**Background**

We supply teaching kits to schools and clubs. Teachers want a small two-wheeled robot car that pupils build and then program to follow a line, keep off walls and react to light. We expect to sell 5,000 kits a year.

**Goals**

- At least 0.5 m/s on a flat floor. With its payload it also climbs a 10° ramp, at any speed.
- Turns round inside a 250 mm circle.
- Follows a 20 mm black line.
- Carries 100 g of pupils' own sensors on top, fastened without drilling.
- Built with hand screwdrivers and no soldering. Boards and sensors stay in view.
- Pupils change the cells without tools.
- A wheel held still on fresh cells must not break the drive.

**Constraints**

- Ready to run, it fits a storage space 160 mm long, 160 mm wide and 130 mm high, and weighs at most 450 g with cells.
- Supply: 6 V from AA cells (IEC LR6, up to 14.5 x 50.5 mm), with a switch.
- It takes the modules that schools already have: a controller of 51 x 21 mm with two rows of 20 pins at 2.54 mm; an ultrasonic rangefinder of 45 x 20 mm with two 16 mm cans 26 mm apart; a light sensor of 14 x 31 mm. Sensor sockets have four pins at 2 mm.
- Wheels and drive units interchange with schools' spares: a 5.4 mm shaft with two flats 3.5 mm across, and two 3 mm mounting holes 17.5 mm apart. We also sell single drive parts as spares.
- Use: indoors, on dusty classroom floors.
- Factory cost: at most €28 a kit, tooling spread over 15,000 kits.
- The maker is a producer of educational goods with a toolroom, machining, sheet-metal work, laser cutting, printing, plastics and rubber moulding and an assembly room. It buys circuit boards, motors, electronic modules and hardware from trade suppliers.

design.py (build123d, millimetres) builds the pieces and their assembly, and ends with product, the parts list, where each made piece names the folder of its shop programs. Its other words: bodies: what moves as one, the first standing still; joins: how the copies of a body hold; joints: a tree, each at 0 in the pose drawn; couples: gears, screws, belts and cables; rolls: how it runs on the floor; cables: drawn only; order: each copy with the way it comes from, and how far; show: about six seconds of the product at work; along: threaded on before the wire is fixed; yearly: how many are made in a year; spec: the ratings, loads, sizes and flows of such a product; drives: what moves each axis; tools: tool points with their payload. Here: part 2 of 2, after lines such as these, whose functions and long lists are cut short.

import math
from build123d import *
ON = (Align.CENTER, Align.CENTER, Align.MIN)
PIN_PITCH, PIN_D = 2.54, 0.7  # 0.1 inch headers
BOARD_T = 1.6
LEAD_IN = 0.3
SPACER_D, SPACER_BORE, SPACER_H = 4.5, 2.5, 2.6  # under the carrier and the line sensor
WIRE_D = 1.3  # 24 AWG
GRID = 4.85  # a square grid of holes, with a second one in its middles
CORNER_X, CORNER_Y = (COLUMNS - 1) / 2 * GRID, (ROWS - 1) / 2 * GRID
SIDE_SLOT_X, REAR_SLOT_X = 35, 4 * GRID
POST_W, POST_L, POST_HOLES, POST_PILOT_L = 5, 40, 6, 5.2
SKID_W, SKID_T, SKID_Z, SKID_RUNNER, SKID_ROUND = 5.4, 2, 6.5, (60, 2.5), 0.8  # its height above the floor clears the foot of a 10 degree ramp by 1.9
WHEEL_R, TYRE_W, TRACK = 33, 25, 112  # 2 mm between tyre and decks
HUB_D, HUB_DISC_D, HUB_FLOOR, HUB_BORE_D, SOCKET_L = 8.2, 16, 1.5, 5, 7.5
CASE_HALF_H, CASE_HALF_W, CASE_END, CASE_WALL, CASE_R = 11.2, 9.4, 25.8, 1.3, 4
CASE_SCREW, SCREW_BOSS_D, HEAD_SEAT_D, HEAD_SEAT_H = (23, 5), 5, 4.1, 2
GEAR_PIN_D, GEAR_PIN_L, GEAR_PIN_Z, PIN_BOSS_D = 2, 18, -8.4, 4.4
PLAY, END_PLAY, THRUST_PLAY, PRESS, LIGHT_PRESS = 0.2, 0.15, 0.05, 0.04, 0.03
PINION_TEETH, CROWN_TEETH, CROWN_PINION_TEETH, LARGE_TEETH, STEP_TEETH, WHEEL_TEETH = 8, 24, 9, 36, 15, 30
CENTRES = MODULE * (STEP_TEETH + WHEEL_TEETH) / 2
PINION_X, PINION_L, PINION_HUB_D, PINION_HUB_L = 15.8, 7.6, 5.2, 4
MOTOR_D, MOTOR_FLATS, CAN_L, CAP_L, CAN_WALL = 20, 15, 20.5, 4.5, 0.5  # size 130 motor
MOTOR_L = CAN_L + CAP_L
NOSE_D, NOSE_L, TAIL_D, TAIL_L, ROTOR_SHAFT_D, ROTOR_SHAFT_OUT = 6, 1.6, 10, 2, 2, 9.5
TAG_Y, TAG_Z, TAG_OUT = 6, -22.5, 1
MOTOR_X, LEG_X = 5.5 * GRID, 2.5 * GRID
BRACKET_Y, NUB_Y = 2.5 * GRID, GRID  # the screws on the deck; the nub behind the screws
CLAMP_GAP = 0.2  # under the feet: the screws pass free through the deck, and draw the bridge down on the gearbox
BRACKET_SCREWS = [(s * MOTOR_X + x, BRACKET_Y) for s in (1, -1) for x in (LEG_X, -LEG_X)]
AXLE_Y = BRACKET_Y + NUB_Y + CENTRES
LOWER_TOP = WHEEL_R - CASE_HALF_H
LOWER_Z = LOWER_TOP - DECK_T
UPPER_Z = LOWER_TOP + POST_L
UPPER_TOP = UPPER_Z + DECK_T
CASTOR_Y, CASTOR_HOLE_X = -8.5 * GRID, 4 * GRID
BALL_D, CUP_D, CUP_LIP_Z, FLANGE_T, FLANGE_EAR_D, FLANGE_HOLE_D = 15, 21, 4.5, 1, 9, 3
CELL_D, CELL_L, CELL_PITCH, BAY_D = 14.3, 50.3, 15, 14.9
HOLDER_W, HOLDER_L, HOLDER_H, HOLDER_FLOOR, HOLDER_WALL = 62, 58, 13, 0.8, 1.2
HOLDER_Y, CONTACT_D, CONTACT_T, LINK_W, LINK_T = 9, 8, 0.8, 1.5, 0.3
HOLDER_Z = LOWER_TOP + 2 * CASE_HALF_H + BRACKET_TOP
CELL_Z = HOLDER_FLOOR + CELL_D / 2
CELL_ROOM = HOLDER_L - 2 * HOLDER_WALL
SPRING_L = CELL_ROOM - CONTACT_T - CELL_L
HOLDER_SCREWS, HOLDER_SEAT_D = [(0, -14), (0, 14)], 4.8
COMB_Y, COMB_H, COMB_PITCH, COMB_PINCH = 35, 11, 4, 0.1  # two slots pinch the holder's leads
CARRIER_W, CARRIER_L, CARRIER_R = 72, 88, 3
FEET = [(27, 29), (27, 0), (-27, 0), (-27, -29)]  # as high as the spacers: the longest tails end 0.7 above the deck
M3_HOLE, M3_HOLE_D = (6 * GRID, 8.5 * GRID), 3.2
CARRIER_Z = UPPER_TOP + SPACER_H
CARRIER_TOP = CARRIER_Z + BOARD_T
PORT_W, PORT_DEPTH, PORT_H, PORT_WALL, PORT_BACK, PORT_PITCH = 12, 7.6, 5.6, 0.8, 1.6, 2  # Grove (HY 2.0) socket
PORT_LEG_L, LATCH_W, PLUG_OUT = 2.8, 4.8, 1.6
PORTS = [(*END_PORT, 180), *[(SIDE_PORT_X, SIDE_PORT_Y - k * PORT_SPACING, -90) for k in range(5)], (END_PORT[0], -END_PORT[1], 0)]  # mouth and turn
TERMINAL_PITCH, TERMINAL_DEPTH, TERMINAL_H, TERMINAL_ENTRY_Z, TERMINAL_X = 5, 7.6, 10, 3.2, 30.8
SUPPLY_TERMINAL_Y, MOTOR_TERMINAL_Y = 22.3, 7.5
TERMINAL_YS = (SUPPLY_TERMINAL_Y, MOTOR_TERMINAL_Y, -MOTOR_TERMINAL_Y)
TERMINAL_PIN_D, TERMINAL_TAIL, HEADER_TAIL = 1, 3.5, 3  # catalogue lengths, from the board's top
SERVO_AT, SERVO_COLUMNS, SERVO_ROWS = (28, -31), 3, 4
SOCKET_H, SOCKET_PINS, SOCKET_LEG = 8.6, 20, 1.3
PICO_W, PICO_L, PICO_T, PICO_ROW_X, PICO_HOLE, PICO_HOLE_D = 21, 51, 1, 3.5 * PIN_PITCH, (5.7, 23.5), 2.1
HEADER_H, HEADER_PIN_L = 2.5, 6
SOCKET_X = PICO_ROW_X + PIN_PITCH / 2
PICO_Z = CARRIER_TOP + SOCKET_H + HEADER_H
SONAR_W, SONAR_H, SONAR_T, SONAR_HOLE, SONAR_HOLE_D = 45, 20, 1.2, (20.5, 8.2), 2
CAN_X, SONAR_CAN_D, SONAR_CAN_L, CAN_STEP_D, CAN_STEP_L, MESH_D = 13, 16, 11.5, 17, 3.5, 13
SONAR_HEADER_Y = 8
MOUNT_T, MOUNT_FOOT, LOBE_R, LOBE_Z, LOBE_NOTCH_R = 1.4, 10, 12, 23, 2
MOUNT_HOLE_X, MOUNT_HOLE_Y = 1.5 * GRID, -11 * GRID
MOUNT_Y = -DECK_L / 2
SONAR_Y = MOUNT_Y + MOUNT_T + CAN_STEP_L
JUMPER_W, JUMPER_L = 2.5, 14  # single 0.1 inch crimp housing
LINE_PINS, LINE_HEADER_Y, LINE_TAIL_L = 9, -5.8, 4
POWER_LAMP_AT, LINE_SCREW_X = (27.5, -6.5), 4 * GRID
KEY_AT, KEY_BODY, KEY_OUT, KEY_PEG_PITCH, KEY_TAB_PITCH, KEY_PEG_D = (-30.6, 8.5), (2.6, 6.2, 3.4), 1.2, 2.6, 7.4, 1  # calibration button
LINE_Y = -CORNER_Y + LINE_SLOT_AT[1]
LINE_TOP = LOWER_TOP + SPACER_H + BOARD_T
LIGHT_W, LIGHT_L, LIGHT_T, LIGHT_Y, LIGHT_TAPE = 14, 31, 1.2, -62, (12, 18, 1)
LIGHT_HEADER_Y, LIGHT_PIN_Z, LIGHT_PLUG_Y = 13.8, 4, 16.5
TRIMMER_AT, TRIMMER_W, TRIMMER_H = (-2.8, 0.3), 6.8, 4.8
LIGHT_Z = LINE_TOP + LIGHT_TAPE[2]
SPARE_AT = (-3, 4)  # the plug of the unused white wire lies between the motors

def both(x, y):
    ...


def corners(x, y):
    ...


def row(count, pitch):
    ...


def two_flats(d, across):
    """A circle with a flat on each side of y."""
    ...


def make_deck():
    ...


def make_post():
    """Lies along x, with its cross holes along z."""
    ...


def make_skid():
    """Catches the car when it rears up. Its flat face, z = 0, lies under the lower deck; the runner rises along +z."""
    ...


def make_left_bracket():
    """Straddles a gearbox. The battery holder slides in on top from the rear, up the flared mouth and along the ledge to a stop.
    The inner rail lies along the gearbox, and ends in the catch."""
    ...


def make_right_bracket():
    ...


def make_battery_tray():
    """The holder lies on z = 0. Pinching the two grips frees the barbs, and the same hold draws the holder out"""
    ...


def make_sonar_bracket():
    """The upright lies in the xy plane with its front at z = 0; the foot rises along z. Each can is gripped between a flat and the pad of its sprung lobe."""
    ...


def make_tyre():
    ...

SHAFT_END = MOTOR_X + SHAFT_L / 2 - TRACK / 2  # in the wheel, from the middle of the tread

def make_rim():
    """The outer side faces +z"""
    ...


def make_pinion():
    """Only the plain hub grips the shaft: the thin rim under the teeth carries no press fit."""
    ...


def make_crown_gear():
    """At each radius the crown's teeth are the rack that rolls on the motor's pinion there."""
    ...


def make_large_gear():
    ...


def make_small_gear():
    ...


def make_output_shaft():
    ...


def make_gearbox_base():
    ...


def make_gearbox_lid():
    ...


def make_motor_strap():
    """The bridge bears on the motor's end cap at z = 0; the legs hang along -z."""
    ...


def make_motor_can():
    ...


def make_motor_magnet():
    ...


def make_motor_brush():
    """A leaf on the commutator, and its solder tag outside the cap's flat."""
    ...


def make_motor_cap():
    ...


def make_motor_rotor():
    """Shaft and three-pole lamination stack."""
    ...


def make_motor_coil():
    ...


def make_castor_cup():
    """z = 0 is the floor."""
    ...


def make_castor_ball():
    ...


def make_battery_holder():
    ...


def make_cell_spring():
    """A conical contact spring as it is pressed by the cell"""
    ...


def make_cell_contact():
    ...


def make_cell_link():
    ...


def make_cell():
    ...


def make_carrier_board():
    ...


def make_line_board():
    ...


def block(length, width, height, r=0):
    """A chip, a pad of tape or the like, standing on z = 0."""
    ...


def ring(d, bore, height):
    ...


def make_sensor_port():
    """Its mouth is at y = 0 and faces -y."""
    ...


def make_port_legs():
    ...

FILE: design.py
def make_sensor_plug():
    with BuildPart() as plug:
        with Locations((0, -PLUG_OUT, PORT_WALL)):
            Box(PORT_W - 2 * PORT_WALL + PRESS, PLUG_OUT + PORT_DEPTH - PORT_BACK, PORT_H - 2 * PORT_WALL, align=(Align.CENTER, Align.MIN, Align.MIN))
            Box(LATCH_W, PLUG_OUT + 1, PORT_H, align=(Align.CENTER, Align.MIN, Align.MIN))
        chamfer(plug.faces().sort_by(Axis.Y)[-1].edges(), LEAD_IN)
        with Locations((0, -PLUG_OUT, PORT_H - 0.1)):
            Box(LATCH_W, PLUG_OUT + PORT_DEPTH - PORT_BACK - 0.4, PORT_WALL + 0.1, align=(Align.CENTER, Align.MIN, Align.MIN))
        with Locations((0, 1.5, PORT_H)):
            Box(LATCH_W, 1.6, PORT_WALL + 0.4, align=ON)
        with Locations((0, -PLUG_OUT, PORT_WALL)):
            Box(PORT_W - PORT_WALL, PLUG_OUT / 2, PORT_H - 2 * PORT_WALL, align=(Align.CENTER, Align.MIN, Align.MIN))
        with Locations(*[(x, -PLUG_OUT, PORT_H / 2) for x in row(4, PORT_PITCH)]):
            Box(1.6, 2, 2, mode=Mode.SUBTRACT)
    return plug.part


def make_key_body():
    """The calibration button; it is pushed from -x."""
    with BuildPart() as body:
        Box(*KEY_BODY, align=ON)
        with Locations(*[(0, y, -BOARD_T / 2) for y in row(2, KEY_PEG_PITCH)]):
            Cylinder((KEY_PEG_D - PLAY) / 2, BOARD_T / 2, align=ON)
    return body.part


def make_key_plunger():
    with BuildPart() as plunger:
        with Locations((-KEY_BODY[0] / 2, 0, KEY_BODY[2] / 2)):
            Box(KEY_OUT, 3, 1.4, align=(Align.MAX, Align.CENTER, Align.CENTER))
        fillet(plunger.edges().filter_by(Axis.Z).group_by(Axis.X)[0], 0.4)
    return plunger.part


def make_key_legs():
    """Two contacts behind the body, and at each end a tab through the board."""
    with BuildPart() as legs:
        with Locations(*[(KEY_BODY[0] / 2, y) for y in row(2, 2 * KEY_PEG_PITCH)]):
            Box(1.6, 0.7, 0.3, align=(Align.MIN, Align.CENTER, Align.MIN))
        with Locations(*[(0, y) for y in row(2, KEY_TAB_PITCH)]):
            Box(1.6, KEY_TAB_PITCH - KEY_BODY[1], KEY_BODY[2] / 2, align=ON)
            Cylinder((KEY_PEG_D - PLAY) / 2, 2 * BOARD_T + 0.2)
    return legs.part


def make_terminal():
    """Its wire entries face +x."""
    half = TERMINAL_DEPTH / 2
    with BuildPart() as terminal:
        with BuildSketch(Plane.XZ):
            Polygon((-half, 0), (half, 0), (half, 6.2), (half - 1.4, TERMINAL_H), (1 - half, TERMINAL_H), (-half, 5.5), align=None)
        extrude(amount=TERMINAL_PITCH, both=True)
        with Locations(*[(0, y) for y in row(2, TERMINAL_PITCH)]):
            with Locations((0, 0, TERMINAL_ENTRY_Z + 1.5)):
                Cylinder(1.8, TERMINAL_H, align=ON, mode=Mode.SUBTRACT)
            with Locations((0, 0, TERMINAL_ENTRY_Z)):
                Box(2 * TERMINAL_DEPTH, 1.4, 1.6, mode=Mode.SUBTRACT)
            with Locations((half, 0, TERMINAL_ENTRY_Z)):
                Box(TERMINAL_DEPTH + 3.6, 3.4, 3, mode=Mode.SUBTRACT)
            Cylinder((TERMINAL_PIN_D - PRESS) / 2, TERMINAL_ENTRY_Z, align=ON, mode=Mode.SUBTRACT)
    return terminal.part


def make_terminal_clamp():
    """Solder pin, cage and slotted screw of one pole."""
    with BuildPart() as clamp:
        with Locations((0, 0, -TERMINAL_TAIL)):
            Cylinder(TERMINAL_PIN_D / 2, TERMINAL_TAIL + TERMINAL_ENTRY_Z, align=ON)
        with Locations((0, 0, TERMINAL_ENTRY_Z)):
            Box(3.6, 3.4, 3)
            with Locations((1, 0)):
                Box(3.6, 2.4, 2, mode=Mode.SUBTRACT)
            with Locations((-TERMINAL_DEPTH / 2 + 1, 0)):
                Box(2, 1.4, 1.6)
        with Locations((0, 0, TERMINAL_ENTRY_Z + 1.5)):
            Cylinder(1.7, TERMINAL_H - TERMINAL_ENTRY_Z - 2.1, align=ON)
        with Locations((0, 0, TERMINAL_H - 0.6)):
            Box(4, 0.6, 1.4, mode=Mode.SUBTRACT)
            Box(0.6, 2, 1.4, mode=Mode.SUBTRACT)
    return clamp.part


def header_body(columns, rows, height, pin_d=PIN_D):
    """The black carrier of a 0.1 inch header, notched between its pins."""
    with BuildPart() as body:
        Box(columns * PIN_PITCH, rows * PIN_PITCH, height, align=ON)
        with GridLocations(columns * PIN_PITCH, PIN_PITCH, 2, rows + 1):
            Box(0.5, 0.5, height, rotation=(0, 0, 45), align=ON, mode=Mode.SUBTRACT)
        with GridLocations(PIN_PITCH, PIN_PITCH, columns, rows):
            Cylinder(pin_d / 2, height, align=ON, mode=Mode.SUBTRACT)
    return body.part


def header_pins(columns, rows, low, high):
    with BuildPart() as pins:
        with Locations((0, 0, low)):
            with GridLocations(PIN_PITCH, PIN_PITCH, columns, rows):
                Cylinder(PIN_D / 2, high - low, align=ON)
    return pins.part


def make_socket_legs():
    """Each rises in its hole to the tip of a pin."""
    with BuildPart() as legs:
        with GridLocations(1.5 * PIN_PITCH + SOCKET_LEG, PIN_PITCH, 2, SOCKET_PINS):
            Box(PIN_PITCH / 2 + SOCKET_LEG, 0.5, 0.3, align=ON)
        add(header_pins(2, SOCKET_PINS, 0, SOCKET_H - HEADER_PIN_L))
    return legs.part


def make_controller_socket():
    with BuildPart() as socket:
        Box(2 * PIN_PITCH, SOCKET_PINS * PIN_PITCH + 0.4, SOCKET_H, align=ON)
        with GridLocations(PIN_PITCH, PIN_PITCH, 2, SOCKET_PINS):
            Cylinder((PIN_D - PRESS) / 2, SOCKET_H, align=ON, mode=Mode.SUBTRACT)
        with GridLocations(0, PIN_PITCH, 1, SOCKET_PINS):
            Box(2 * PIN_PITCH, PIN_D + PLAY, 0.3, align=ON, mode=Mode.SUBTRACT)
        with BuildSketch(Plane.XY.offset(SOCKET_H)):
            with GridLocations(PIN_PITCH, PIN_PITCH, 2, SOCKET_PINS):
                Rectangle(1.8, 1.8)
        extrude(amount=-0.6, taper=40, mode=Mode.SUBTRACT)
    return socket.part


def make_controller_board():
    with BuildPart() as board:
        with BuildSketch():
            Rectangle(PICO_W, PICO_L)
            with Locations(*corners(*PICO_HOLE)):
                Circle(PICO_HOLE_D / 2, mode=Mode.SUBTRACT)
            with GridLocations(2 * PICO_ROW_X, PIN_PITCH, 2, SOCKET_PINS):
                Circle(PIN_D / 2, mode=Mode.SUBTRACT)
        extrude(amount=PICO_T)
    return board.part


def make_controller_pins():
    with BuildPart() as pins:
        add(header_pins(1, SOCKET_PINS, -HEADER_H - HEADER_PIN_L, PICO_T))
        with Locations(*[(0, y, PICO_T) for y in row(SOCKET_PINS, PIN_PITCH)]):
            Cone(0.8, PIN_D / 2, 0.5, align=ON)
    return pins.part


def chips(layout, z=0):
    """Small parts of one kind on a module: x, y, width, length, height."""
    with BuildPart() as parts:
        for x, y, *size in layout:
            with Locations((x, y, z)):
                Box(*size, align=ON)
    return parts.part


PICO_CHIPS = [(-0.3, 1.3, 7, 7, 0.9), (-3.6, 8.5, 3, 2, 0.6), (2.2, 14.3, 3.6, 3, 0.8), (5.6, 14.3, 2.5, 2.7, 1.2), (5.8, 18.6, 1.6, 2.7, 1), (6.4, 7.4, 1.2, 1.2, 0.6)]
PICO_CAPACITORS = [(1.9, 18, 2, 1.3, 1.2), (1.9, 10.8, 2, 1.3, 1.2), (1.9, 9, 2, 1.3, 1.2), (-4.8, -5, 3.2, 2.5, 0.7), (-5.8, 20.8, 1.6, 0.8, 0.6), (2.5, 6.4, 1, 0.5, 0.5), (0.8, 6.4, 1, 0.5, 0.5),
                   *[(x, y, 0.5, 1, 0.5) for x, y in ((-1, 6.6), (5, 11), (6, 11), (4.6, 8.4), (5, 3), (5, 0.5), (-5.3, 4), (-1.6, -4), (-0.4, -4))],
                   *[(x, -20.6, 1, 0.5, 0.5) for x in row(2, 1.6)], *[(x, -23.6, 1, 0.5, 0.5) for x in row(2, 1.6)]]
SHIELD_AT, SHIELD = (-0.3, -12.3), (11.6, 9.8, 1.7)
USB_AT, USB = (0, 24), (7.6, 5.6, 2.7)  # micro-USB B socket
BOOT_AT, DEBUG_AT = (-3.5, 13.5), (3.3, -4.8)


def make_usb_socket():
    with BuildPart() as usb:
        Box(*USB, align=ON)
        chamfer(usb.edges().filter_by(Axis.Y).group_by(Axis.Z)[0], 0.8)
        with Locations((0, USB[1] / 2, USB[2] - 0.25)):
            Box(USB[0] - 1.4, 0.5, 0.55, align=ON)  # the mouth's flared lip
        with Locations(*[(x, -USB[1] / 2) for x in row(5, 0.65)]):
            Box(0.3, 1.6, 0.2, align=ON)
        with Locations(*[(x, -1.9) for x in row(2, USB[0] - 0.2)]):
            Box(0.4, 1.2, 1.2, align=ON)
        with Locations(*[(x, -0.6, USB[2]) for x in row(2, 4.4)]):
            Box(0.7, 1.2, 1, mode=Mode.SUBTRACT)
        with Locations((0, 0.6, 0.6)):
            Box(USB[0] - 0.7, USB[1], USB[2] - 0.85, align=ON, mode=Mode.SUBTRACT)
    return usb.part


def make_radio_shield():
    with BuildPart() as shield:
        add(block(*SHIELD, 0.4))
        fillet(shield.edges().group_by(Axis.Z)[-1], 0.25)
        add(block(SHIELD[0] + 0.8, SHIELD[1] + 0.8, 0.2, 0.4))
    return shield.part


def make_boot_button():
    with BuildPart() as button:
        Box(3.2, 4.2, 1.7, align=ON)
        with BuildSketch():
            SlotOverall(2.9, 2.1, rotation=90)
        extrude(amount=2.5)
    return button.part


def make_debug_socket():
    with BuildPart() as socket:
        Box(5, 2.9, 4.3, align=ON)
        with Locations((0, 0, 1)):
            Box(3.8, 1.8, 4, align=ON, mode=Mode.SUBTRACT)
    return socket.part


def make_sonar_board():
    """Its front is z = 0, and its cans rise along +z."""
    with BuildPart() as board:
        with BuildSketch():
            Rectangle(SONAR_W, SONAR_H)
            with Locations(*corners(*SONAR_HOLE)):
                Circle(SONAR_HOLE_D / 2, mode=Mode.SUBTRACT)
        extrude(amount=-SONAR_T)
    return board.part


def make_sonar_can():
    with BuildPart() as can:
        Cylinder(SONAR_CAN_D / 2, SONAR_CAN_L, align=ON)
        fillet(can.edges().group_by(Axis.Z)[-1], 0.5)
        Cylinder(CAN_STEP_D / 2, CAN_STEP_L, align=ON)
        with Locations((0, 0, SONAR_CAN_L / 2)):
            Cylinder(MESH_D / 2, SONAR_CAN_L, align=ON, mode=Mode.SUBTRACT)
    return can.part


def make_sonar_mesh():
    """The woven screen and the dark element behind it."""
    with BuildPart() as mesh:
        Cylinder(MESH_D / 2, SONAR_CAN_L / 2 - 0.6, align=ON)
        with Locations((0, 0, SONAR_CAN_L / 2 - 0.6)):
            with Locations(*[(x, y) for x in row(13, 0.9) for y in row(13, 0.9) if math.hypot(x, y) < MESH_D / 2 - 0.6]):
                Box(0.55, 0.55, 0.8, mode=Mode.SUBTRACT)
    return mesh.part


SONAR_CHIPS = [(-15.5, 0, 3.9, 9.9, 1.5), (15.5, 0, 3.9, 8.7, 1.5), (0, -3, 4.9, 3.9, 1.5)]  # on its back
SONAR_SMALL_PARTS = [*[(x + way * (w + 1) / 2, y + v, 1, 0.4, 0.9) for x, y, w, length, _ in SONAR_CHIPS[:2] for way in (1, -1) for v in row(round(length / 1.27), 1.27)],
                     *[(u, SONAR_CHIPS[2][1] + way * (SONAR_CHIPS[2][3] + 1) / 2, 0.4, 1, 0.9) for way in (1, -1) for u in row(4, 1.27)],
                     *[(way * x, y, 0.8, 1.6, 0.7) for way in (1, -1) for x in (5.5, 7.5, 9.5) for y in (-7, -3.5, 3)]]  # their legs, and resistors


def angled_pins(count, height, start, end):
    """Pins that rise from the board at y = start and run to y = end at that height."""
    with BuildPart() as pins:
        with Locations(*[(x, start) for x in row(count, PIN_PITCH)]):
            Box(PIN_D, PIN_D, height + PIN_D / 2, align=ON)
            with Locations((0, (end - start) / 2, height)):
                Cylinder(PIN_D / 2, abs(end - start), rotation=(90, 0, 0))
    return pins.part


def make_jumper():
    """Its mouth is at z = 0, and its wire leaves along +z."""
    with BuildPart() as jumper:
        Box(JUMPER_W, JUMPER_W, JUMPER_L, align=ON)
        chamfer(jumper.edges().filter_by(Axis.Z), 0.15)
        Cylinder(PIN_D / 2, HEADER_PIN_L + 1, align=ON, mode=Mode.SUBTRACT)
        with Locations((0, 0, JUMPER_L)):
            Box(1.7, 1.7, 2, mode=Mode.SUBTRACT)
        with Locations((0, -JUMPER_W / 2, 5)):
            Box(1.4, 0.8, 2, mode=Mode.SUBTRACT)
    return jumper.part


def make_light_board():
    with BuildPart() as board:
        with BuildSketch():
            Rectangle(LIGHT_W, LIGHT_L)
            with Locations((0, 8)):
                Circle(1.5, mode=Mode.SUBTRACT)
            with Locations((5, -12.3), (-5, -12.3)):
                Circle(0.5, mode=Mode.SUBTRACT)
        extrude(amount=LIGHT_T)
    return board.part


LIGHT_SMALL_PARTS = [*[(x, -7, 0.9, 1.8, 0.6) for x in row(4, 2.7)], (-3.8, 8, 1.2, 2.2, 0.8), (3.8, 8, 1.2, 2.2, 0.8), (3.8, 4.8, 0.9, 1.6, 0.5),
                     *[(4 + x, y, 0.4, 1.1, 0.9) for x in row(4, 1.27) for y in (2, -3)]]


def make_trimmer():
    with BuildPart() as trimmer:
        Box(TRIMMER_W, TRIMMER_W, TRIMMER_H, align=ON)
        with Locations((0, 0, TRIMMER_H)):
            Cylinder(1.5, 2, mode=Mode.SUBTRACT)
    return trimmer.part


def make_trimmer_rotor():
    with BuildPart() as rotor:
        Cylinder(1.5, 1, align=ON)
        with Locations((0, 0, 1)):
            Box(2.4, 0.6, 1.2, mode=Mode.SUBTRACT)
            Box(0.6, 2.4, 1.2, mode=Mode.SUBTRACT)
    return rotor.part


def make_photoresistor():
    """A 5 mm cell on two legs, tipped forward."""
    with BuildPart() as cell:
        with BuildSketch(Plane(origin=(0, 0, 2.8), x_dir=(1, 0, 0), z_dir=(0, -1, 0.8))):
            add(two_flats(5.2, 4.6))
        extrude(amount=1.8)
        with Locations((1.6, 0), (-1.6, 0)):
            Cylinder(0.25, 3.2, align=ON)
    return cell.part


def tapping_screw(d, length):
    """Pan head with a cross recess; the origin is under the head."""
    with BuildPart() as screw:
        Cylinder(0.95 * d, 0.83 * d, align=ON)
        fillet(screw.edges().group_by(Axis.Z)[-1], 0.4 * d)
        with Locations((0, 0, 0.8 * d - length)):
            Cylinder(d / 2, length - 0.8 * d, align=ON)
        with Locations((0, 0, -length)):
            Cone(0.1 * d, d / 2, 0.8 * d, align=ON)
        with Locations((0, 0, 0.83 * d)):
            Box(d, 0.25 * d, d, mode=Mode.SUBTRACT)
            Box(0.25 * d, d, d, mode=Mode.SUBTRACT)
    return screw.part


def make_gear_pin():
    with BuildPart() as pin:
        Cylinder(GEAR_PIN_D / 2, GEAR_PIN_L, align=ON)
        chamfer(pin.edges().filter_by(GeomType.CIRCLE), 0.2)
    return pin.part


# ---------------------------------------------------------------- places

def frame(origin, x, z):
    return Plane(origin=origin, x_dir=x, z_dir=z).location


SIDES = {"left": 1, "right": -1}
FLIP = Rot(180, 0, 0)
GEARBOXES = [frame((s * MOTOR_X, AXLE_Y, WHEEL_R), (0, -1, 0), (s, 0, 0)) for s in SIDES.values()]
MOTORS = [g * frame((CASE_END, 0, 0), (0, -1, 0), (-1, 0, 0)) for g in GEARBOXES]
WHEELS = [frame((s * TRACK / 2, AXLE_Y, WHEEL_R), (0, -1, 0), (s, 0, 0)) for s in SIDES.values()]
HOLDER = Pos(0, HOLDER_Y, HOLDER_Z)
CELLS = [HOLDER * frame((x, -way * CELL_ROOM / 2, CELL_Z), (1, 0, 0), (0, way, 0)) for x, way in zip(row(4, CELL_PITCH), (-1, 1, -1, 1))]
CARRIER = Pos(0, 0, CARRIER_TOP)
PORT_PLACES = [CARRIER * Pos(x, y) * Rot(0, 0, turn) for x, y, turn in PORTS]
PLUGS = PORT_PLACES[3:6]
TERMINALS = [CARRIER * Pos(TERMINAL_X, y) for y in TERMINAL_YS]
PICO = Pos(0, 0, PICO_Z)
PICO_TOP = PICO * Pos(0, 0, PICO_T)
SONAR = frame((0, SONAR_Y, UPPER_TOP + LOBE_Z), (1, 0, 0), (0, -1, 0))
LINE = Pos(0, LINE_Y, LINE_TOP) * FLIP
LINE_PARTS = LINE * Pos(0, 0, BOARD_T)
LIGHT = Pos(0, LIGHT_Y, LIGHT_Z + LIGHT_T)
ALONG_Y, PIN_Z = Rot(-90, 0, 0), PIN_PITCH / 2
SONAR_JUMPERS = [SONAR * Pos(x, SONAR_HEADER_Y + HEADER_H, PIN_Z) * ALONG_Y for x in row(4, PIN_PITCH)]
LINE_JUMPERS = [LINE_PARTS * Pos(x, LINE_HEADER_Y - HEADER_H / 2, PIN_Z) * Rot(90, 0, 0) for x in row(LINE_PINS, PIN_PITCH)[-4:]]
LIGHT_PINS = dict(zip(("supply", "ground", "comparator", "level"), row(4, PIN_PITCH)))
LIGHT_JUMPERS = [LIGHT * Pos(LIGHT_PINS[pin], LIGHT_PLUG_Y, LIGHT_PIN_Z) * ALONG_Y for pin in ("supply", "ground", "level")]
SPARE_JUMPER = frame((*SPARE_AT, LOWER_TOP + JUMPER_W / 2), (1, 0, 0), (0, -1, 0))
POST_PLACES = corners(CORNER_X, CORNER_Y)
CARRIER_SCREWS = [(-M3_HOLE[0], M3_HOLE[1]), (M3_HOLE[0], -M3_HOLE[1])]
KEY = LINE_PARTS * Pos(*KEY_AT)

if __name__ == "__main__":
    deck, post, rim, tyre = make_deck(), make_post(), make_rim(), make_tyre()
    base, lid, strap, gear_pin = make_gearbox_base(), make_gearbox_lid(), make_motor_strap(), make_gear_pin()
    pinion, crown, large, small, shaft = make_pinion(), make_crown_gear(), make_large_gear(), make_small_gear(), make_output_shaft()
    can, magnet, cap, brush, rotor, coil = make_motor_can(), make_motor_magnet(), make_motor_cap(), make_motor_brush(), make_motor_rotor(), make_motor_coil()
    screw, long_screw, case_screw = tapping_screw(2.2, 6), tapping_screw(2.3, 8), tapping_screw(2, 14)
    cell, cell_spring, cell_contact, cell_link = make_cell(), make_cell_spring(), make_cell_contact(), make_cell_link()
    port, port_legs, plug, terminal, clamp = make_sensor_port(), make_port_legs(), make_sensor_plug(), make_terminal(), make_terminal_clamp()
    socket, socket_legs, pico_header, pico_pins = make_controller_socket(), make_socket_legs(), header_body(1, SOCKET_PINS, HEADER_H), make_controller_pins()
    sonar_can, sonar_mesh, jumper = make_sonar_can(), make_sonar_mesh(), make_jumper()
    foot, spacer = ring(5, 0, SPACER_H), ring(SPACER_D, SPACER_BORE, SPACER_H)
    across = Rot(0, 0, 90)
    assembly = Compound(children=[
        *[Location((0, 0, z)) * deck for z in (LOWER_Z, UPPER_Z)],  # Deck
        *[frame((x, y, LOWER_TOP + POST_L / 2), (0, 0, 1), (0, 1, 0) if x > 0 else (1, 0, 0)) * post for x, y in POST_PLACES],  # Post
        *[Location((x, y, LOWER_Z)) * FLIP * screw for x, y in POST_PLACES if y < 0],  # Lower post screw
        Location((0, CORNER_Y, LOWER_Z)) * FLIP * make_skid(),  # Skid-1
        *[Location((x, CORNER_Y, LOWER_Z - SKID_T)) * FLIP * long_screw for x in (CORNER_X, -CORNER_X)],  # Skid screw
        *[Location((x, y, UPPER_TOP)) * screw for x, y in POST_PLACES],  # Upper post screw
        Location((MOTOR_X, BRACKET_Y, LOWER_TOP + CLAMP_GAP)) * make_left_bracket(),  # Left motor bracket-1
        Location((-MOTOR_X, BRACKET_Y, LOWER_TOP + CLAMP_GAP)) * make_right_bracket(),  # Right motor bracket-1
        *[Location((x, y, LOWER_Z)) * FLIP * long_screw for x, y in BRACKET_SCREWS],  # Bracket screw
        *[g * FLIP * base for g in GEARBOXES],  # Gearbox base
        *[g * lid for g in GEARBOXES],  # Gearbox lid
        *[g * Pos(*at, CASE_HALF_W - HEAD_SEAT_H) * case_screw for g in GEARBOXES for at in both(*CASE_SCREW)],  # Gearbox screw
        *[g * Pos(CENTRES, 0, GEAR_PIN_Z) * gear_pin for g in GEARBOXES],  # Gear pin
        *[g * Pos(CENTRES, 0) * crown for g in GEARBOXES],  # Crown gear
        *[g * Rot(0, 0, 180) * large for g in GEARBOXES],  # Large gear
        *[g * Pos(CENTRES, 0) * small for g in GEARBOXES],  # Small gear
        *[g * shaft for g in GEARBOXES],  # Output shaft
        *[m * Pos(0, 0, CASE_END - PINION_X - PINION_L) * pinion for m in MOTORS],  # Pinion
        *[g * frame((CASE_END + MOTOR_L, 0, 0), (0, 0, 1), (1, 0, 0)) * strap for g in GEARBOXES],  # Motor strap
        *[m * can for m in MOTORS],  # Motor can
        *[m * Rot(0, 0, turn) * magnet for m in MOTORS for turn in (0, 180)],  # Motor magnet
        *[m * cap for m in MOTORS],  # Motor cap
        *[m * Pos(0, 0, TAG_Z) * Rot(0, turn, 0) * Pos(0, 0, -TAG_Z) * brush for m in MOTORS for turn in (0, 180)],  # Motor brush
        *[m * rotor for m in MOTORS],  # Motor rotor
        *[m * Rot(0, 0, turn) * coil for m in MOTORS for turn in (0, 120, 240)],  # Motor coil
        *[w * rim for w in WHEELS],  # Rim
        *[w * tyre for w in WHEELS],  # Tyre
        *[w * Pos(0, 0, SHAFT_END + HUB_FLOOR) * screw for w in WHEELS],  # Wheel screw
        Location((0, CASTOR_Y, 0)) * make_castor_cup(),  # Castor cup-1
        Location((0, CASTOR_Y, BALL_D / 2)) * make_castor_ball(),  # Castor ball-1
        *[Location((x, CASTOR_Y, LOWER_Z - FLANGE_T)) * FLIP * screw for x in (CASTOR_HOLE_X, -CASTOR_HOLE_X)],  # Castor screw
        HOLDER * make_battery_holder(),  # Battery holder-1
        HOLDER * make_battery_tray(),  # Battery tray-1
        *[HOLDER * Pos(*at, HOLDER_FLOOR) * screw for at in HOLDER_SCREWS],  # Holder screw
        *[c * cell_spring for c in CELLS],  # Cell spring
        *[c * Pos(0, 0, CELL_ROOM) * FLIP * cell_contact for c in CELLS],  # Cell contact
        *[c * Pos(-CELL_PITCH / 2, 0) * cell_link for c in CELLS[1:]],  # Cell link
        *[c * Pos(0, 0, SPRING_L) * cell for c in CELLS],  # Cell
        Location((0, 0, CARRIER_Z)) * make_carrier_board(),  # Carrier board-1
        *[Location((x, y, UPPER_TOP)) * spacer for x, y in CARRIER_SCREWS],  # Carrier spacer
        *[Location((x, y, UPPER_TOP)) * foot for x, y in FEET],  # Carrier foot
        *[Location((x, y, CARRIER_TOP)) * long_screw for x, y in CARRIER_SCREWS],  # Carrier screw
        *[p * port for p in PORT_PLACES],  # Sensor port
        *[p * port_legs for p in PORT_PLACES],  # Port legs
        *[p * plug for p in PLUGS],  # Sensor plug
        TERMINALS[0] * terminal,  # Supply terminal-1
        *[TERMINALS[0] * Pos(0, y) * clamp for y in row(2, TERMINAL_PITCH)],  # Supply clamp
        *[t * terminal for t in TERMINALS[1:]],  # Motor terminal
        *[t * Pos(0, y) * clamp for t in TERMINALS[1:] for y in row(2, TERMINAL_PITCH)],  # Motor clamp
        CARRIER * Pos(*SERVO_AT) * header_body(SERVO_COLUMNS, SERVO_ROWS, HEADER_H, PIN_D - PRESS),  # Servo header-1
        CARRIER * Pos(*SERVO_AT) * header_pins(SERVO_COLUMNS, SERVO_ROWS, -HEADER_TAIL, HEADER_H + HEADER_PIN_L),  # Servo pins-1
        *[CARRIER * Pos(x, 0) * socket for x in (SOCKET_X, -SOCKET_X)],  # Controller socket
        *[CARRIER * Pos(x, 0) * socket_legs for x in (SOCKET_X, -SOCKET_X)],  # Socket legs
        PICO * make_controller_board(),  # Controller module-1
        *[PICO * Pos(x, 0, -HEADER_H) * pico_header for x in (PICO_ROW_X, -PICO_ROW_X)],  # Controller header
        *[PICO * Pos(x, 0) * pico_pins for x in (PICO_ROW_X, -PICO_ROW_X)],  # Controller pins
        PICO_TOP * chips(PICO_CHIPS),  # Controller chips-1
        PICO_TOP * chips(PICO_CAPACITORS),  # Controller capacitors-1
        PICO_TOP * Pos(*SHIELD_AT) * make_radio_shield(),  # Radio shield-1
        PICO_TOP * Pos(*USB_AT) * make_usb_socket(),  # USB socket-1
        PICO_TOP * Pos(*BOOT_AT) * make_boot_button(),  # Boot button-1
        PICO_TOP * Pos(*DEBUG_AT) * make_debug_socket(),  # Debug socket-1
        frame((0, MOUNT_Y, UPPER_TOP), (-1, 0, 0), (0, 1, 0)) * make_sonar_bracket(),  # Rangefinder bracket-1
        *[Location((x, MOUNT_HOLE_Y, UPPER_TOP + MOUNT_T)) * screw for x in (MOUNT_HOLE_X, -MOUNT_HOLE_X)],  # Rangefinder screw
        SONAR * make_sonar_board(),  # Rangefinder board-1
        *[SONAR * Pos(x, 0) * sonar_can for x in (CAN_X, -CAN_X)],  # Rangefinder can
        *[SONAR * Pos(x, 0, SONAR_CAN_L / 2) * Rot(0, 0, 45) * sonar_mesh for x in (CAN_X, -CAN_X)],  # Rangefinder mesh
        SONAR * Pos(0, 0, -SONAR_T) * FLIP * chips(SONAR_CHIPS),  # Rangefinder chips-1
        SONAR * Pos(0, 0, -SONAR_T) * FLIP * chips(SONAR_SMALL_PARTS),  # Rangefinder small parts-1
        SONAR * Pos(0, SONAR_HEADER_Y, PIN_Z) * ALONG_Y * across * header_body(1, 4, HEADER_H),  # Rangefinder header-1
        SONAR * angled_pins(4, PIN_Z, SONAR_HEADER_Y - 0.8, SONAR_HEADER_Y + HEADER_H + HEADER_PIN_L),  # Rangefinder pins-1
        *[j * Rot(0, 0, 180) * jumper for j in SONAR_JUMPERS],  # Rangefinder plug
        LINE * make_line_board(),  # Line sensor board-1
        LINE_PARTS * Pos(0, LINE_HEADER_Y - HEADER_H / 2, PIN_Z) * ALONG_Y * across * header_body(1, LINE_PINS, HEADER_H),  # Line header-1
        LINE_PARTS * angled_pins(LINE_PINS, PIN_Z, LINE_HEADER_Y + LINE_TAIL_L, LINE_HEADER_Y - HEADER_H / 2 - HEADER_PIN_L),  # Line pins-1
        KEY * make_key_body(),  # Calibration button-1
        KEY * make_key_plunger(),  # Button plunger-1
        KEY * make_key_legs(),  # Button legs-1
        *[j * jumper for j in LINE_JUMPERS],  # Line plug
        *[Location((x, -CORNER_Y, LOWER_TOP)) * spacer for x in (LINE_SCREW_X, -LINE_SCREW_X)],  # Line spacer
        *[Location((x, -CORNER_Y, LINE_TOP)) * long_screw for x in (LINE_SCREW_X, -LINE_SCREW_X)],  # Line screw
        Location((0, LINE_Y, LINE_TOP)) * block(*LIGHT_TAPE),  # Light tape-1
        Location((0, LIGHT_Y, LIGHT_Z)) * make_light_board(),  # Light sensor board-1
        LIGHT * Pos(*TRIMMER_AT) * make_trimmer(),  # Light trimmer-1
        LIGHT * Pos(*TRIMMER_AT, TRIMMER_H - 1) * make_trimmer_rotor(),  # Trimmer rotor-1
        LIGHT * Pos(4, -0.5) * block(4.9, 3.9, 1.6),  # Light comparator-1
        LIGHT * chips(LIGHT_SMALL_PARTS),  # Light small parts-1
        LIGHT * Pos(0, -13) * make_photoresistor(),  # Photoresistor-1
        LIGHT * Pos(0, LIGHT_HEADER_Y) * across * header_body(1, 4, HEADER_H, 1),  # Light header-1
        LIGHT * angled_pins(4, LIGHT_PIN_Z, LIGHT_HEADER_Y, LIGHT_PLUG_Y + HEADER_PIN_L),  # Light pins-1
        *[j * jumper for j in LIGHT_JUMPERS],  # Light plug
        SPARE_JUMPER * jumper,  # Spare plug-1
    ])

# ---------------------------------------------------------------- the product

def made(folder, material, finish, **more):
    return {"folder": folder, "material": material, "finish": finish, **more}


def unit(name, parts):
    """The parts of one bought unit: material, finish and grams of each."""
    return {piece: {"bought": name, "material": material, "finish": finish, "grams": grams} for piece, (material, finish, grams) in parts.items()}


def copies(piece, *numbers):
    return [f"{piece}-{n}" for n in numbers]


def put(names, way=(0, 0, 1), travel=20):
    return {"put": [names] if isinstance(names, str) else names, "from": list(way), "travel": travel}


def spot(place, *at):
    return [round(v, 2) for v in (place * Pos(*at)).position]


STEEL, BRASS, NYLON = "mild steel S235", "brass C260", "PA6"
BLACK, CREAM, WHITE, YELLOW, TINNED = "black plastic", "#efe8d0 plastic", "white plastic", "#f5c400 plastic", "nickel"
pieces = {
    "Deck": made("deck", "ABS", "#6fe61a plastic"),
    "Post": made("post", "ABS", WHITE),
    "Skid": made("skid", "ABS", "#1668b8 plastic"),
    **{f"{side.title()} motor bracket": made(f"{side}_bracket", "ABS", "#1668b8 plastic") for side in SIDES},
    "Battery tray": made("battery_tray", "ABS", "#1668b8 plastic"),
    "Gearbox base": made("gearbox_base", "ABS", YELLOW),
    "Gearbox lid": made("gearbox_lid", "ABS", YELLOW),
    "Pinion": made("pinion", "acetal (POM)", WHITE),
    "Crown gear": made("crown_gear", NYLON, WHITE),
    "Large gear": made("large_gear", "acetal (POM)", WHITE),
    "Small gear": made("small_gear", NYLON, WHITE),
    "Output shaft": made("output_shaft", "acetal (POM)", WHITE),
    "Motor strap": made("motor_strap", "PP", "#e4e6e2 plastic", flexible=True),
    "Rim": made("rim", "PA6-GF30", YELLOW),
    "Tyre": made("tyre", "rubber NR", "black rubber"),
    "Rangefinder bracket": made("rangefinder_bracket", "acrylic", "clear", flexible=True),
    "Carrier board": made("carrier_board", "FR4", "#5e2a6e plastic"),
    "Line sensor board": made("line_sensor_board", "FR4", "#5e2a6e plastic"),
    # Castor, carrier, rangefinder and line screws bite in a deck's 2 mm only: each strips at about 200 N, and carries 50 N at most
    **{f"{use} screw": {"bought": "TAPPING 2.2x6"} for use in ("Lower post", "Upper post", "Wheel", "Castor", "Holder", "Rangefinder")},
    **{f"{use} screw": {"bought": "TAPPING 2.3x8"} for use in ("Bracket", "Carrier", "Line", "Skid")},
    "Gearbox screw": {"bought": "TAPPING 2x14"},
    "Gear pin": {"bought": "ISO2338 2x18"},
    "Cell": {"bought": "CELL AA", "grams": 23},
    **unit("DC motor size 130, knurled 2 mm shaft, 3-6 V, 9600 rpm, 1 A stall", {
        "Motor can": (STEEL, "zinc steel", 5.5), "Motor magnet": ("ferrite", "dark grey plastic", 2), "Motor cap": (NYLON, BLACK, 1),
        "Motor brush": ("phosphor bronze", "copper", 0.1), "Motor rotor": (STEEL, "steel", 4.5), "Motor coil": ("copper", "copper", 0.8)}),
    **unit("steel ball castor 15 mm", {"Castor cup": (STEEL, "zinc steel", 20), "Castor ball": ("bearing steel 100Cr6", "chrome", 14)}),

    **unit("battery holder 4 x AA, 6 V, with leads", {"Battery holder": ("ABS", BLACK, 13), "Cell spring": ("spring steel", TINNED, 0.4), "Cell contact": (BRASS, TINNED, 0.2), "Cell link": (BRASS, TINNED, 0.03)}),
    **unit("double-sided foam tape 1 mm", {"Light tape": ("foam", WHITE, 0.05)}),
    **unit("self-adhesive nylon foot 5 x 2.6", {"Carrier foot": (NYLON, WHITE, 0.05)}),
    **{f"{board} spacer": {"bought": "nylon spacer 2.5 x 4.5 x 2.6", "material": NYLON, "finish": WHITE, "grams": 0.03} for board in ("Carrier", "Line")},
    **unit("Grove socket, 4 ways, 2 mm, surface mount", {"Sensor port": (NYLON, CREAM, 0.35), "Port legs": (BRASS, TINNED, 0.04)}),
    **unit("Grove plug, 4 ways, 2 mm", {"Sensor plug": (NYLON, WHITE, 0.4)}),
    **unit("screw terminal block, 2 ways, 5 mm, 10 A, green", {"Supply terminal": (NYLON, "#6cc489 plastic", 0.7), "Supply clamp": (BRASS, TINNED, 0.5)}),
    **unit("screw terminal block, 2 ways, 5 mm, 10 A, black", {"Motor terminal": (NYLON, BLACK, 0.7), "Motor clamp": (BRASS, TINNED, 0.5)}),
    **unit("pin header 3 x 4, 2.54 mm", {"Servo header": (NYLON, BLACK, 0.3), "Servo pins": (BRASS, "brass", 0.4)}),
    **unit("socket strip 2 x 20, 2.54 mm, surface mount", {"Controller socket": (NYLON, BLACK, 3.1), "Socket legs": (BRASS, "brass", 0.06)}),
    **unit("Raspberry Pi Pico WH controller module, 1.8-5.5 V", {
        "Controller module": ("FR4", "#1f9e78 paint", 2), "Controller header": (NYLON, BLACK, 0.4), "Controller pins": (BRASS, TINNED, 0.7),
        "Controller chips": ("epoxy", "#33363b plastic", 0.2), "Controller capacitors": ("ceramic", "#c9b48a plastic", 0.05), "Radio shield": (STEEL, TINNED, 0.4),
        "USB socket": (STEEL, TINNED, 0.2), "Boot button": (NYLON, CREAM, 0.05), "Debug socket": (NYLON, CREAM, 0.05)}),
    **unit("HC-SR04 ultrasonic rangefinder module, 3.3-5 V, 15 mA", {
        "Rangefinder board": ("FR4", "#16306e paint", 2.2), "Rangefinder can": ("aluminium 5052-H32", "aluminium", 2), "Rangefinder mesh": ("stainless steel 304", "blackened steel", 0.7),
        "Rangefinder chips": ("epoxy", BLACK, 0.4), "Rangefinder small parts": ("ceramic", "#d5d5cc plastic", 0.1),
        "Rangefinder header": (NYLON, BLACK, 0.1), "Rangefinder pins": (BRASS, TINNED, 0.15)}),
    **unit("angled pin header 1 x 9, 2.54 mm, surface mount", {"Line header": (NYLON, BLACK, 0.2), "Line pins": (BRASS, TINNED, 0.3)}),
    **unit("side-push tactile switch, surface mount, 12 V 50 mA", {"Calibration button": (NYLON, CREAM, 0.07), "Button plunger": (NYLON, BLACK, 0.01), "Button legs": (BRASS, TINNED, 0.03)}),
    **unit("LM393 light sensor module, 3.3-5 V, 15 mA", {
        "Light sensor board": ("FR4", "#0f4f96 paint", 1.1), "Light trimmer": (NYLON, "#0a46c8 plastic", 0.4), "Trimmer rotor": (NYLON, "#c8c8c0 plastic", 0.02),
        "Light comparator": ("epoxy", BLACK, 0.1), "Light small parts": ("ceramic", "#d5d5cc plastic", 0.05), "Photoresistor": ("ceramic", "#b39c88 plastic", 0.2),
        "Light header": (NYLON, BLACK, 0.1), "Light pins": (BRASS, TINNED, 0.15)}),
    **{f"{sensor} plug": {"bought": "jumper plug, 1 way, 2.54 mm", "material": NYLON, "finish": BLACK, "grams": 0.15} for sensor in ("Rangefinder", "Line", "Light", "Spare")},
}

# Each side: motor, four meshes (48 : 1) and wheel. The pin is pressed in the base, and teeth and bores get silicone grease before the lid goes on. Flats drive the rim, and its screw locks it
bodies, joints, couples, joins, drives, gearmotors, wheels = {"chassis": ["Deck-1"]}, [], [], [], [], [], []
for n, ((side, s), box) in enumerate(zip(SIDES.items(), GEARBOXES), 1):
    coils, pair, out = copies("Motor coil", 3 * n - 2, 3 * n - 1, 3 * n), (2 * n - 1, 2 * n), (s, 0, 0)
    bracket = f"{side.title()} motor bracket-1"
    train = [("wheel", "Output shaft", 0), ("small gear", "Small gear", CENTRES), ("large gear", "Large gear", 0), ("crown gear", "Crown gear", CENTRES), ("rotor", "Pinion", CASE_END)]
    ratios = [-WHEEL_TEETH / STEP_TEETH, -WHEEL_TEETH / STEP_TEETH, -LARGE_TEETH / CROWN_PINION_TEETH, -s * CROWN_TEETH / PINION_TEETH]
    for stage, gear, x in train:
        bodies[f"{side} {stage}"] = [f"{gear}-{n}"]
        joints.append({"name": f"{side} {stage}", "type": "hinge", "on": "chassis", "moves": f"{side} {stage}", "at": spot(box, x, 0, 0), "axis": [0, 1, 0] if stage == "rotor" else [1, 0, 0]})
    for slow, fast, ratio in zip(train, train[1:], ratios):
        couples.append({"follows": f"{side} {fast[0]}", "drive": f"{side} {slow[0]}", "ratio": ratio, "between": [f"{fast[1]}-{n}", f"{slow[1]}-{n}"]})
    bodies[f"{side} wheel"] += [f"Rim-{n}", f"Tyre-{n}", f"Wheel screw-{n}"]
    bodies[f"{side} rotor"] += [f"Motor rotor-{n}", *coils]
    joins += [[f"Gear pin-{n}", f"Gearbox base-{n}", "press"], [f"Pinion-{n}", f"Motor rotor-{n}", "press"], [f"Rim-{n}", f"Output shaft-{n}", "press"], [f"Tyre-{n}", f"Rim-{n}", "press"],
              [f"Motor strap-{n}", f"Gearbox base-{n}", "snap"], [f"Motor strap-{n}", f"Gearbox lid-{n}", "snap"], ["Battery tray-1", bracket, "snap"]]
    drives.append({"joint": f"{side} wheel", "by": [f"Motor can-{n}", f"Motor rotor-{n}"], "rated": 0.03, "peak": 0.078, "speed": 1200, "brake": False})
    motor = [f"Motor can-{n}", f"Motor cap-{n}", f"Motor rotor-{n}", *copies("Motor magnet", *pair), *copies("Motor brush", *pair), *coils]
    gearmotors += [
        {"group": f"{side} motor", "steps": [{"put": motor}, put(f"Pinion-{n}", (0, 1, 0), 10)]},
        {"group": f"{side} gearmotor", "steps": [
            {"put": [f"Gearbox base-{n}"]}, put(f"Gear pin-{n}", out), put(f"Crown gear-{n}", out), put(f"Large gear-{n}", out), put(f"@{side} motor", out),
            put(f"Small gear-{n}", out), put(f"Output shaft-{n}", out, 30), put(f"Gearbox lid-{n}", out), put(copies("Gearbox screw", *pair), out), put(f"Motor strap-{n}", (0, -1, 0), 28)]},
        put(f"@{side} gearmotor", travel=25), put(bracket, travel=25), put(copies("Bracket screw", *pair), (0, 0, -1))]
    wheels += [{"group": f"{side} wheel", "steps": [{"put": [f"Rim-{n}"]}, put(f"Tyre-{n}", out, 30)]}, put(f"@{side} wheel", out), put(f"Wheel screw-{n}", out, 30)]
bodies["ball"] = ["Castor ball-1"]
joints.append({"name": "castor", "type": "ball", "on": "chassis", "moves": "ball", "at": [0, CASTOR_Y, BALL_D / 2], "axis": [1, 0, 0], "slack": True})  # the small balls that it rolls on aren't drawn

FOUR = (1, 2, 3, 4)
# What stands on the carrier: each housing, then its metal parts, which are soldered
soldered = [*[[f"Sensor port-{n}", f"Port legs-{n}"] for n in range(1, len(PORTS) + 1)], *[[f"Controller socket-{n}", f"Socket legs-{n}"] for n in (1, 2)],
            ["Servo header-1", "Servo pins-1"], ["Supply terminal-1", *copies("Supply clamp", 1, 2)],
            *[[f"Motor terminal-{n}", *copies("Motor clamp", 2 * n - 1, 2 * n)] for n in (1, 2)]]
button = ["Calibration button-1", "Button plunger-1", "Button legs-1"]
controller = [*copies("Controller header", 1, 2), *copies("Controller pins", 1, 2),
              *[f"{p}-1" for p in ("Controller module", "Controller chips", "Controller capacitors", "Radio shield", "USB socket", "Boot button", "Debug socket")]]
rangefinder = [*copies("Rangefinder can", 1, 2), *copies("Rangefinder mesh", 1, 2), *[f"Rangefinder {p}-1" for p in ("board", "chips", "small parts", "header", "pins")]]
light_sensor = [f"{p}-1" for p in ("Light sensor board", "Light trimmer", "Trimmer rotor", "Light comparator", "Light small parts", "Photoresistor", "Light header", "Light pins")]
joins += [
    *[[metal, "Carrier board-1", "solder"] for parts in soldered for metal in parts[1:]], *[[metal, "Line sensor board-1", "solder"] for metal in ("Line pins-1", "Button legs-1")],
    *[[f"Controller socket-{n}", f"Socket legs-{n}", "press"] for n in (1, 2)], ["Servo header-1", "Servo pins-1", "press"],
    *[[f"Controller pins-{n}", f"Controller socket-{n}", "press"] for n in (1, 2)],  # plugged into spring contacts
    *[[f"Sensor plug-{n}", f"Sensor port-{n + 3}", "press"] for n in (1, 2, 3)],  # plugged and latched
    *[[f"{sensor} plug-{n}", f"{sensor} pins-1", "press"] for sensor, count in (("Rangefinder", 4), ("Line", 4), ("Light", 3)) for n in FOUR[:count]],  # spring contacts
    *[[f"Rangefinder can-{n}", "Rangefinder bracket-1", "clamp"] for n in (1, 2)],
    *[[f"Cell {part}-{n}", "Battery holder-1", "crimp"] for part in ("spring", "contact") for n in FOUR],  # riveted by the holder's maker
    *[[f"Cell link-{n}", f"Cell contact-{n}", "solder"] for n in (1, 2, 3)],
    *[[f"Carrier foot-{n}", "Carrier board-1", "glue"] for n in FOUR], ["Light tape-1", "Line sensor board-1", "glue"], ["Light tape-1", "Light sensor board-1", "glue"]]

DOWN, REAR, RIGHT = (0, 0, -1), (0, 1, 0), (-1, 0, 0)
order = [
    {"put": ["Deck-1"]}, put(["Castor cup-1", "Castor ball-1"], DOWN), put(copies("Castor screw", 1, 2), DOWN), *gearmotors,
    {"group": "line sensor", "steps": [{"put": ["Line sensor board-1"]}, put(["Line header-1", "Line pins-1"], DOWN), put(button, DOWN), *[put(f"Line plug-{n}", REAR) for n in FOUR]]},
    put(copies("Line spacer", 1, 2)), put("@line sensor"), put(copies("Line screw", 1, 2)),
    {"group": "light sensor", "steps": [{"put": light_sensor}, *[put(f"Light plug-{n}", REAR) for n in (1, 2, 3)]]}, put("Spare plug-1"), put("Light tape-1"), put("@light sensor"),
    put(copies("Post", *FOUR)), put(copies("Lower post screw", 1, 2), DOWN), put("Skid-1", DOWN), put(copies("Skid screw", 1, 2), DOWN), put("Deck-2"), put(copies("Upper post screw", *FOUR)),
    {"group": "carrier", "steps": [{"put": ["Carrier board-1"]}, *[put(parts) for parts in soldered], put(copies("Carrier foot", *FOUR), DOWN)]},
    put(copies("Carrier spacer", 1, 2)), put("@carrier"), put(copies("Carrier screw", 1, 2)),
    put("Rangefinder bracket-1"), put(copies("Rangefinder screw", 1, 2), travel=40), put(rangefinder, REAR, 14), *[put(f"Rangefinder plug-{n}") for n in FOUR],
    put(controller), put(copies("Sensor plug", 1, 2, 3), RIGHT, 10), *wheels,
    {"group": "battery", "steps": [{"put": ["Battery holder-1", *copies("Cell spring", *FOUR), *copies("Cell contact", *FOUR), *copies("Cell link", 1, 2, 3)]},
                                   put("Battery tray-1", DOWN), put(copies("Holder screw", 1, 2)), put(copies("Cell", *FOUR))]},
    put("@battery", REAR, 80)]  # it slides out the same way, on its leads, for the cells to be changed


def wire(colour, points, radius=30):
    """A wire along a line of corners, each rounded as widely as its neighbours and the radius allow."""
    points = [Vector(p) for p in points]
    legs = [b - a for a, b in zip(points, points[1:])]
    room = [leg.length * (0.9 if k in (0, len(legs) - 1) else 0.5) for k, leg in enumerate(legs)]
    through = [(points[0], legs[0])]
    for k, (before, after) in enumerate(zip(legs, legs[1:])):
        reach = min(room[k], room[k + 1], radius * math.tan(math.radians(before.get_angle(after)) / 2))
        ends = [(points[k + 1] - before.normalized() * reach, before), (points[k + 1] + after.normalized() * reach, after)]
        through += [end for end in ends if (end[0] - through[-1][0]).length > 0.3]
    through.append((points[-1], legs[-1]))
    return {"d": WIRE_D, "finish": INSULATION[colour], "through": [["chassis", [round(v, 2) for v in at], [round(v, 3) for v in way.normalized()]] for at, way in through]}


def from_port(place, lane):
    return spot(place, lane * PORT_PITCH, 1 - PLUG_OUT, PORT_H / 2)


def into_jumper(place, run):
    return [spot(place, 0, 0, JUMPER_L + run), spot(place, 0, 0, JUMPER_L - 1)]


def from_terminal(pole_y, hole_y):
    """Out of a clamp, and down through a hole at the upper deck's left edge."""
    z = CARRIER_TOP + TERMINAL_ENTRY_Z
    return [(TERMINAL_X, pole_y - (hole_y - pole_y) / 5, z), (CORNER_X, hole_y, z)]


def at_tag(motor, way):
    return spot(motor, way * TAG_Y, -MOTOR_FLATS / 2 - TAG_OUT, TAG_Z)


INSULATION = {"black": BLACK, "red": "#d01818 plastic", "white": WHITE, "yellow": "#f0c000 plastic"}
LANES = dict(zip(INSULATION, row(4, 1)))  # in a port: ground, 3.3 V and two signals
PORT_Z, LEAD_BEND = CARRIER_TOP + PORT_H / 2, 4.5
CELL_AXIS_Z, MOTOR_FRONT = HOLDER_Z + CELL_Z, AXLE_Y - CASE_END - MOTOR_L - TAIL_L - 2

# Rails. Motors: 6 V less a diode's drop, 2.5 A, from four AA cells through the green terminal, a blocking diode, a 2.6 A resetting fuse and the slide switch's transistor,
#        which is the only stop. Logic: from the motor rail through two filters and linear regulators, 5 V, 0.5 A to the controller and the RGB lamps,
#        and 3.3 V, 0.3 A to the sensor ports and the buzzer. All wires bear 3.5 A.
# Left motor: bridge channel 1 (1 A, 1.5 A peak; GP8, GP9), front black terminal, one red and one black lead.
# Right motor: bridge channel 2 (1 A, 1.5 A peak; GP10, GP11), rear black terminal, one red and one black lead. No brakes, encoders or fans.
# Rangefinder (15 mA): port 4, echo on GP16 and trigger on GP17, four wires. Line sensor (25 mA mean): port 5, calibration on GP6 and position on GP26, four wires.
# Light sensor (15 mA): port 6, level on GP27, three wires; that port's white wire shares GP26 with the line sensor, and stays unplugged.
cables = []
for colour, pin in (("black", 0), ("white", 1), ("yellow", 2), ("red", 3)):  # rangefinder: across between the decks, and up through the left slot ahead of the carrier
    u, start, (top, end) = LANES[colour], from_port(PLUGS[0], LANES[colour]), into_jumper(SONAR_JUMPERS[pin], 3.9)
    slot_y, z = -CARRIER_L / 2 - 0.6 - 1.8 * pin, 48.5 if colour == "red" else 52
    across = [(-26, -29, z), (2, -41, 45), (21, -41, 31), (SIDE_SLOT_X - 1, slot_y + 5, 42)] if colour == "red" else [(-26, -27 - 2 * u, z), (SIDE_SLOT_X - 10, slot_y + 5, z)]
    cables.append(wire(colour, [start, (-47 - u / 2, start[1] - 1, PORT_Z), (-47 - u, start[1] - 9, (z + 52) / 2), (-39 - u, -22 - 2 * u, z), *across, (SIDE_SLOT_X, slot_y, 52),
                                (SIDE_SLOT_X, slot_y, 73), (15 + 1.5 * pin, -41 - 1.5 * pin, 96 + 2.5 * pin), (top[0] + 7.4, top[1] + 5.2, top[2] - 0.2), top, end]))
for colour, pin in (("white", 0), ("yellow", 1), ("black", 2), ("red", 3)):  # line sensor: round the deck's edge, across, and down beside the light sensor's plugs
    u, start, (turn, end) = LANES[colour], from_port(PLUGS[1], LANES[colour]), into_jumper(LINE_JUMPERS[pin], 6)
    lane_y, drop_x = -32 - 2 * u, 10 + 2.2 * pin
    cables.append(wire(colour, [start, (-45.5, start[1] - 1.5, PORT_Z), (-45.5, start[1] - 12, 55), (-36, lane_y, 44), (drop_x, lane_y, 42), (drop_x, -30, 24), turn, end]))
for colour, plug_place, run in (("black", LIGHT_JUMPERS[1], 7.5), ("red", LIGHT_JUMPERS[0], 5.5), ("white", SPARE_JUMPER, 8), ("yellow", LIGHT_JUMPERS[2], 10)):  # light sensor: down through the right slot
    u, start, (turn, end) = LANES[colour], from_port(PLUGS[2], LANES[colour]), into_jumper(plug_place, run)
    slot_y = -49 + 2 * u
    rise = [(-17, -32, 24)] if colour == "white" else [(-19, -44 - u, 35 + 2 * u), (-13, turn[1], 37 + u)]
    cables.append(wire(colour, [start, (-46 + 1.7 * u, start[1], PORT_Z), (-45 + 1.2 * u, slot_y + 2, PORT_Z), (-SIDE_SLOT_X, slot_y, PORT_Z), (-SIDE_SLOT_X, slot_y, 56),
                                (-31 - u, slot_y - 3, 30 + 4 * u), *rise, turn, end]))
for colour, way, lane_x, z in (("red", 1, CORNER_X - 1, 24), ("black", -1, CORNER_X + 1, 27)):  # cells: a loop on the lower deck lets the holder come right out, then through the comb
    hole_y, slot_x, comb_y, rear = (5 + way / 2) * GRID, way * COMB_PITCH / 2, HOLDER_Y + COMB_Y, HOLDER_Y + HOLDER_L / 2 + LINK_T
    slack = [(lane_x, 38, 45), (lane_x, 47, z), (-24, 47, z), (-24, 56, z), (slot_x, 56, z), (slot_x, comb_y + 7, CELL_AXIS_Z), (slot_x, rear + 1, CELL_AXIS_Z)]
    cables.append(wire(colour, [*from_terminal(SUPPLY_TERMINAL_Y + way * TERMINAL_PITCH / 2, hole_y), (CORNER_X, hole_y, 53 + 2 * way), *slack,
                                (way * 15, rear + 1, CELL_AXIS_Z), (way * 1.5 * CELL_PITCH, rear + 0.4, CELL_AXIS_Z)], LEAD_BEND))
for motor, s, lanes in zip(MOTORS, SIDES.values(), ((32, 34), (27, 25))):  # motors: down the left side, and round that motor's front
    for colour, way, z in zip(("red", "black"), (1, -1), lanes):
        pole_y, hole_y, tag = -s * (MOTOR_TERMINAL_Y - way * TERMINAL_PITCH / 2), -s * (2 - way / 2) * GRID, at_tag(motor, -way)
        inside = [(11, MOTOR_FRONT, z), (11, tag[1], tag[2])] if s > 0 else [(7, MOTOR_FRONT, z), (0, -14, (z + tag[2]) / 2 + 1), (-9, -16, tag[2])]
        cables.append(wire(colour, [*from_terminal(pole_y, hole_y), (CORNER_X, hole_y, 52), (CORNER_X, MOTOR_FRONT, z), *inside, tag], LEAD_BEND))

product = {
    "name": "Two-wheeled educational robot car",
    "yearly": 5000,
    "pieces": pieces,
    "bodies": bodies,
    "joins": joins,
    "joints": joints,
    "couples": couples,
    "drives": drives,
    "rolls": {"along": [0, -1, 0], "wheels": [["left wheel", "Tyre-1"], ["right wheel", "Tyre-2"]]},
    "tools": [{"on": "Deck-2", "at": [0, 0, UPPER_TOP], "payload_kg": 0.1}],
    "cables": cables,
    "order": order,
    "show": [{"move": {"roll": 300}, "seconds": 2.5}, {"move": {"roll": -100}, "seconds": 2.5}, {"move": {"roll": 0}, "seconds": 1}],
    "spec": {"size": [None, 140, 110], "grams": 380, "volts": 6},
}
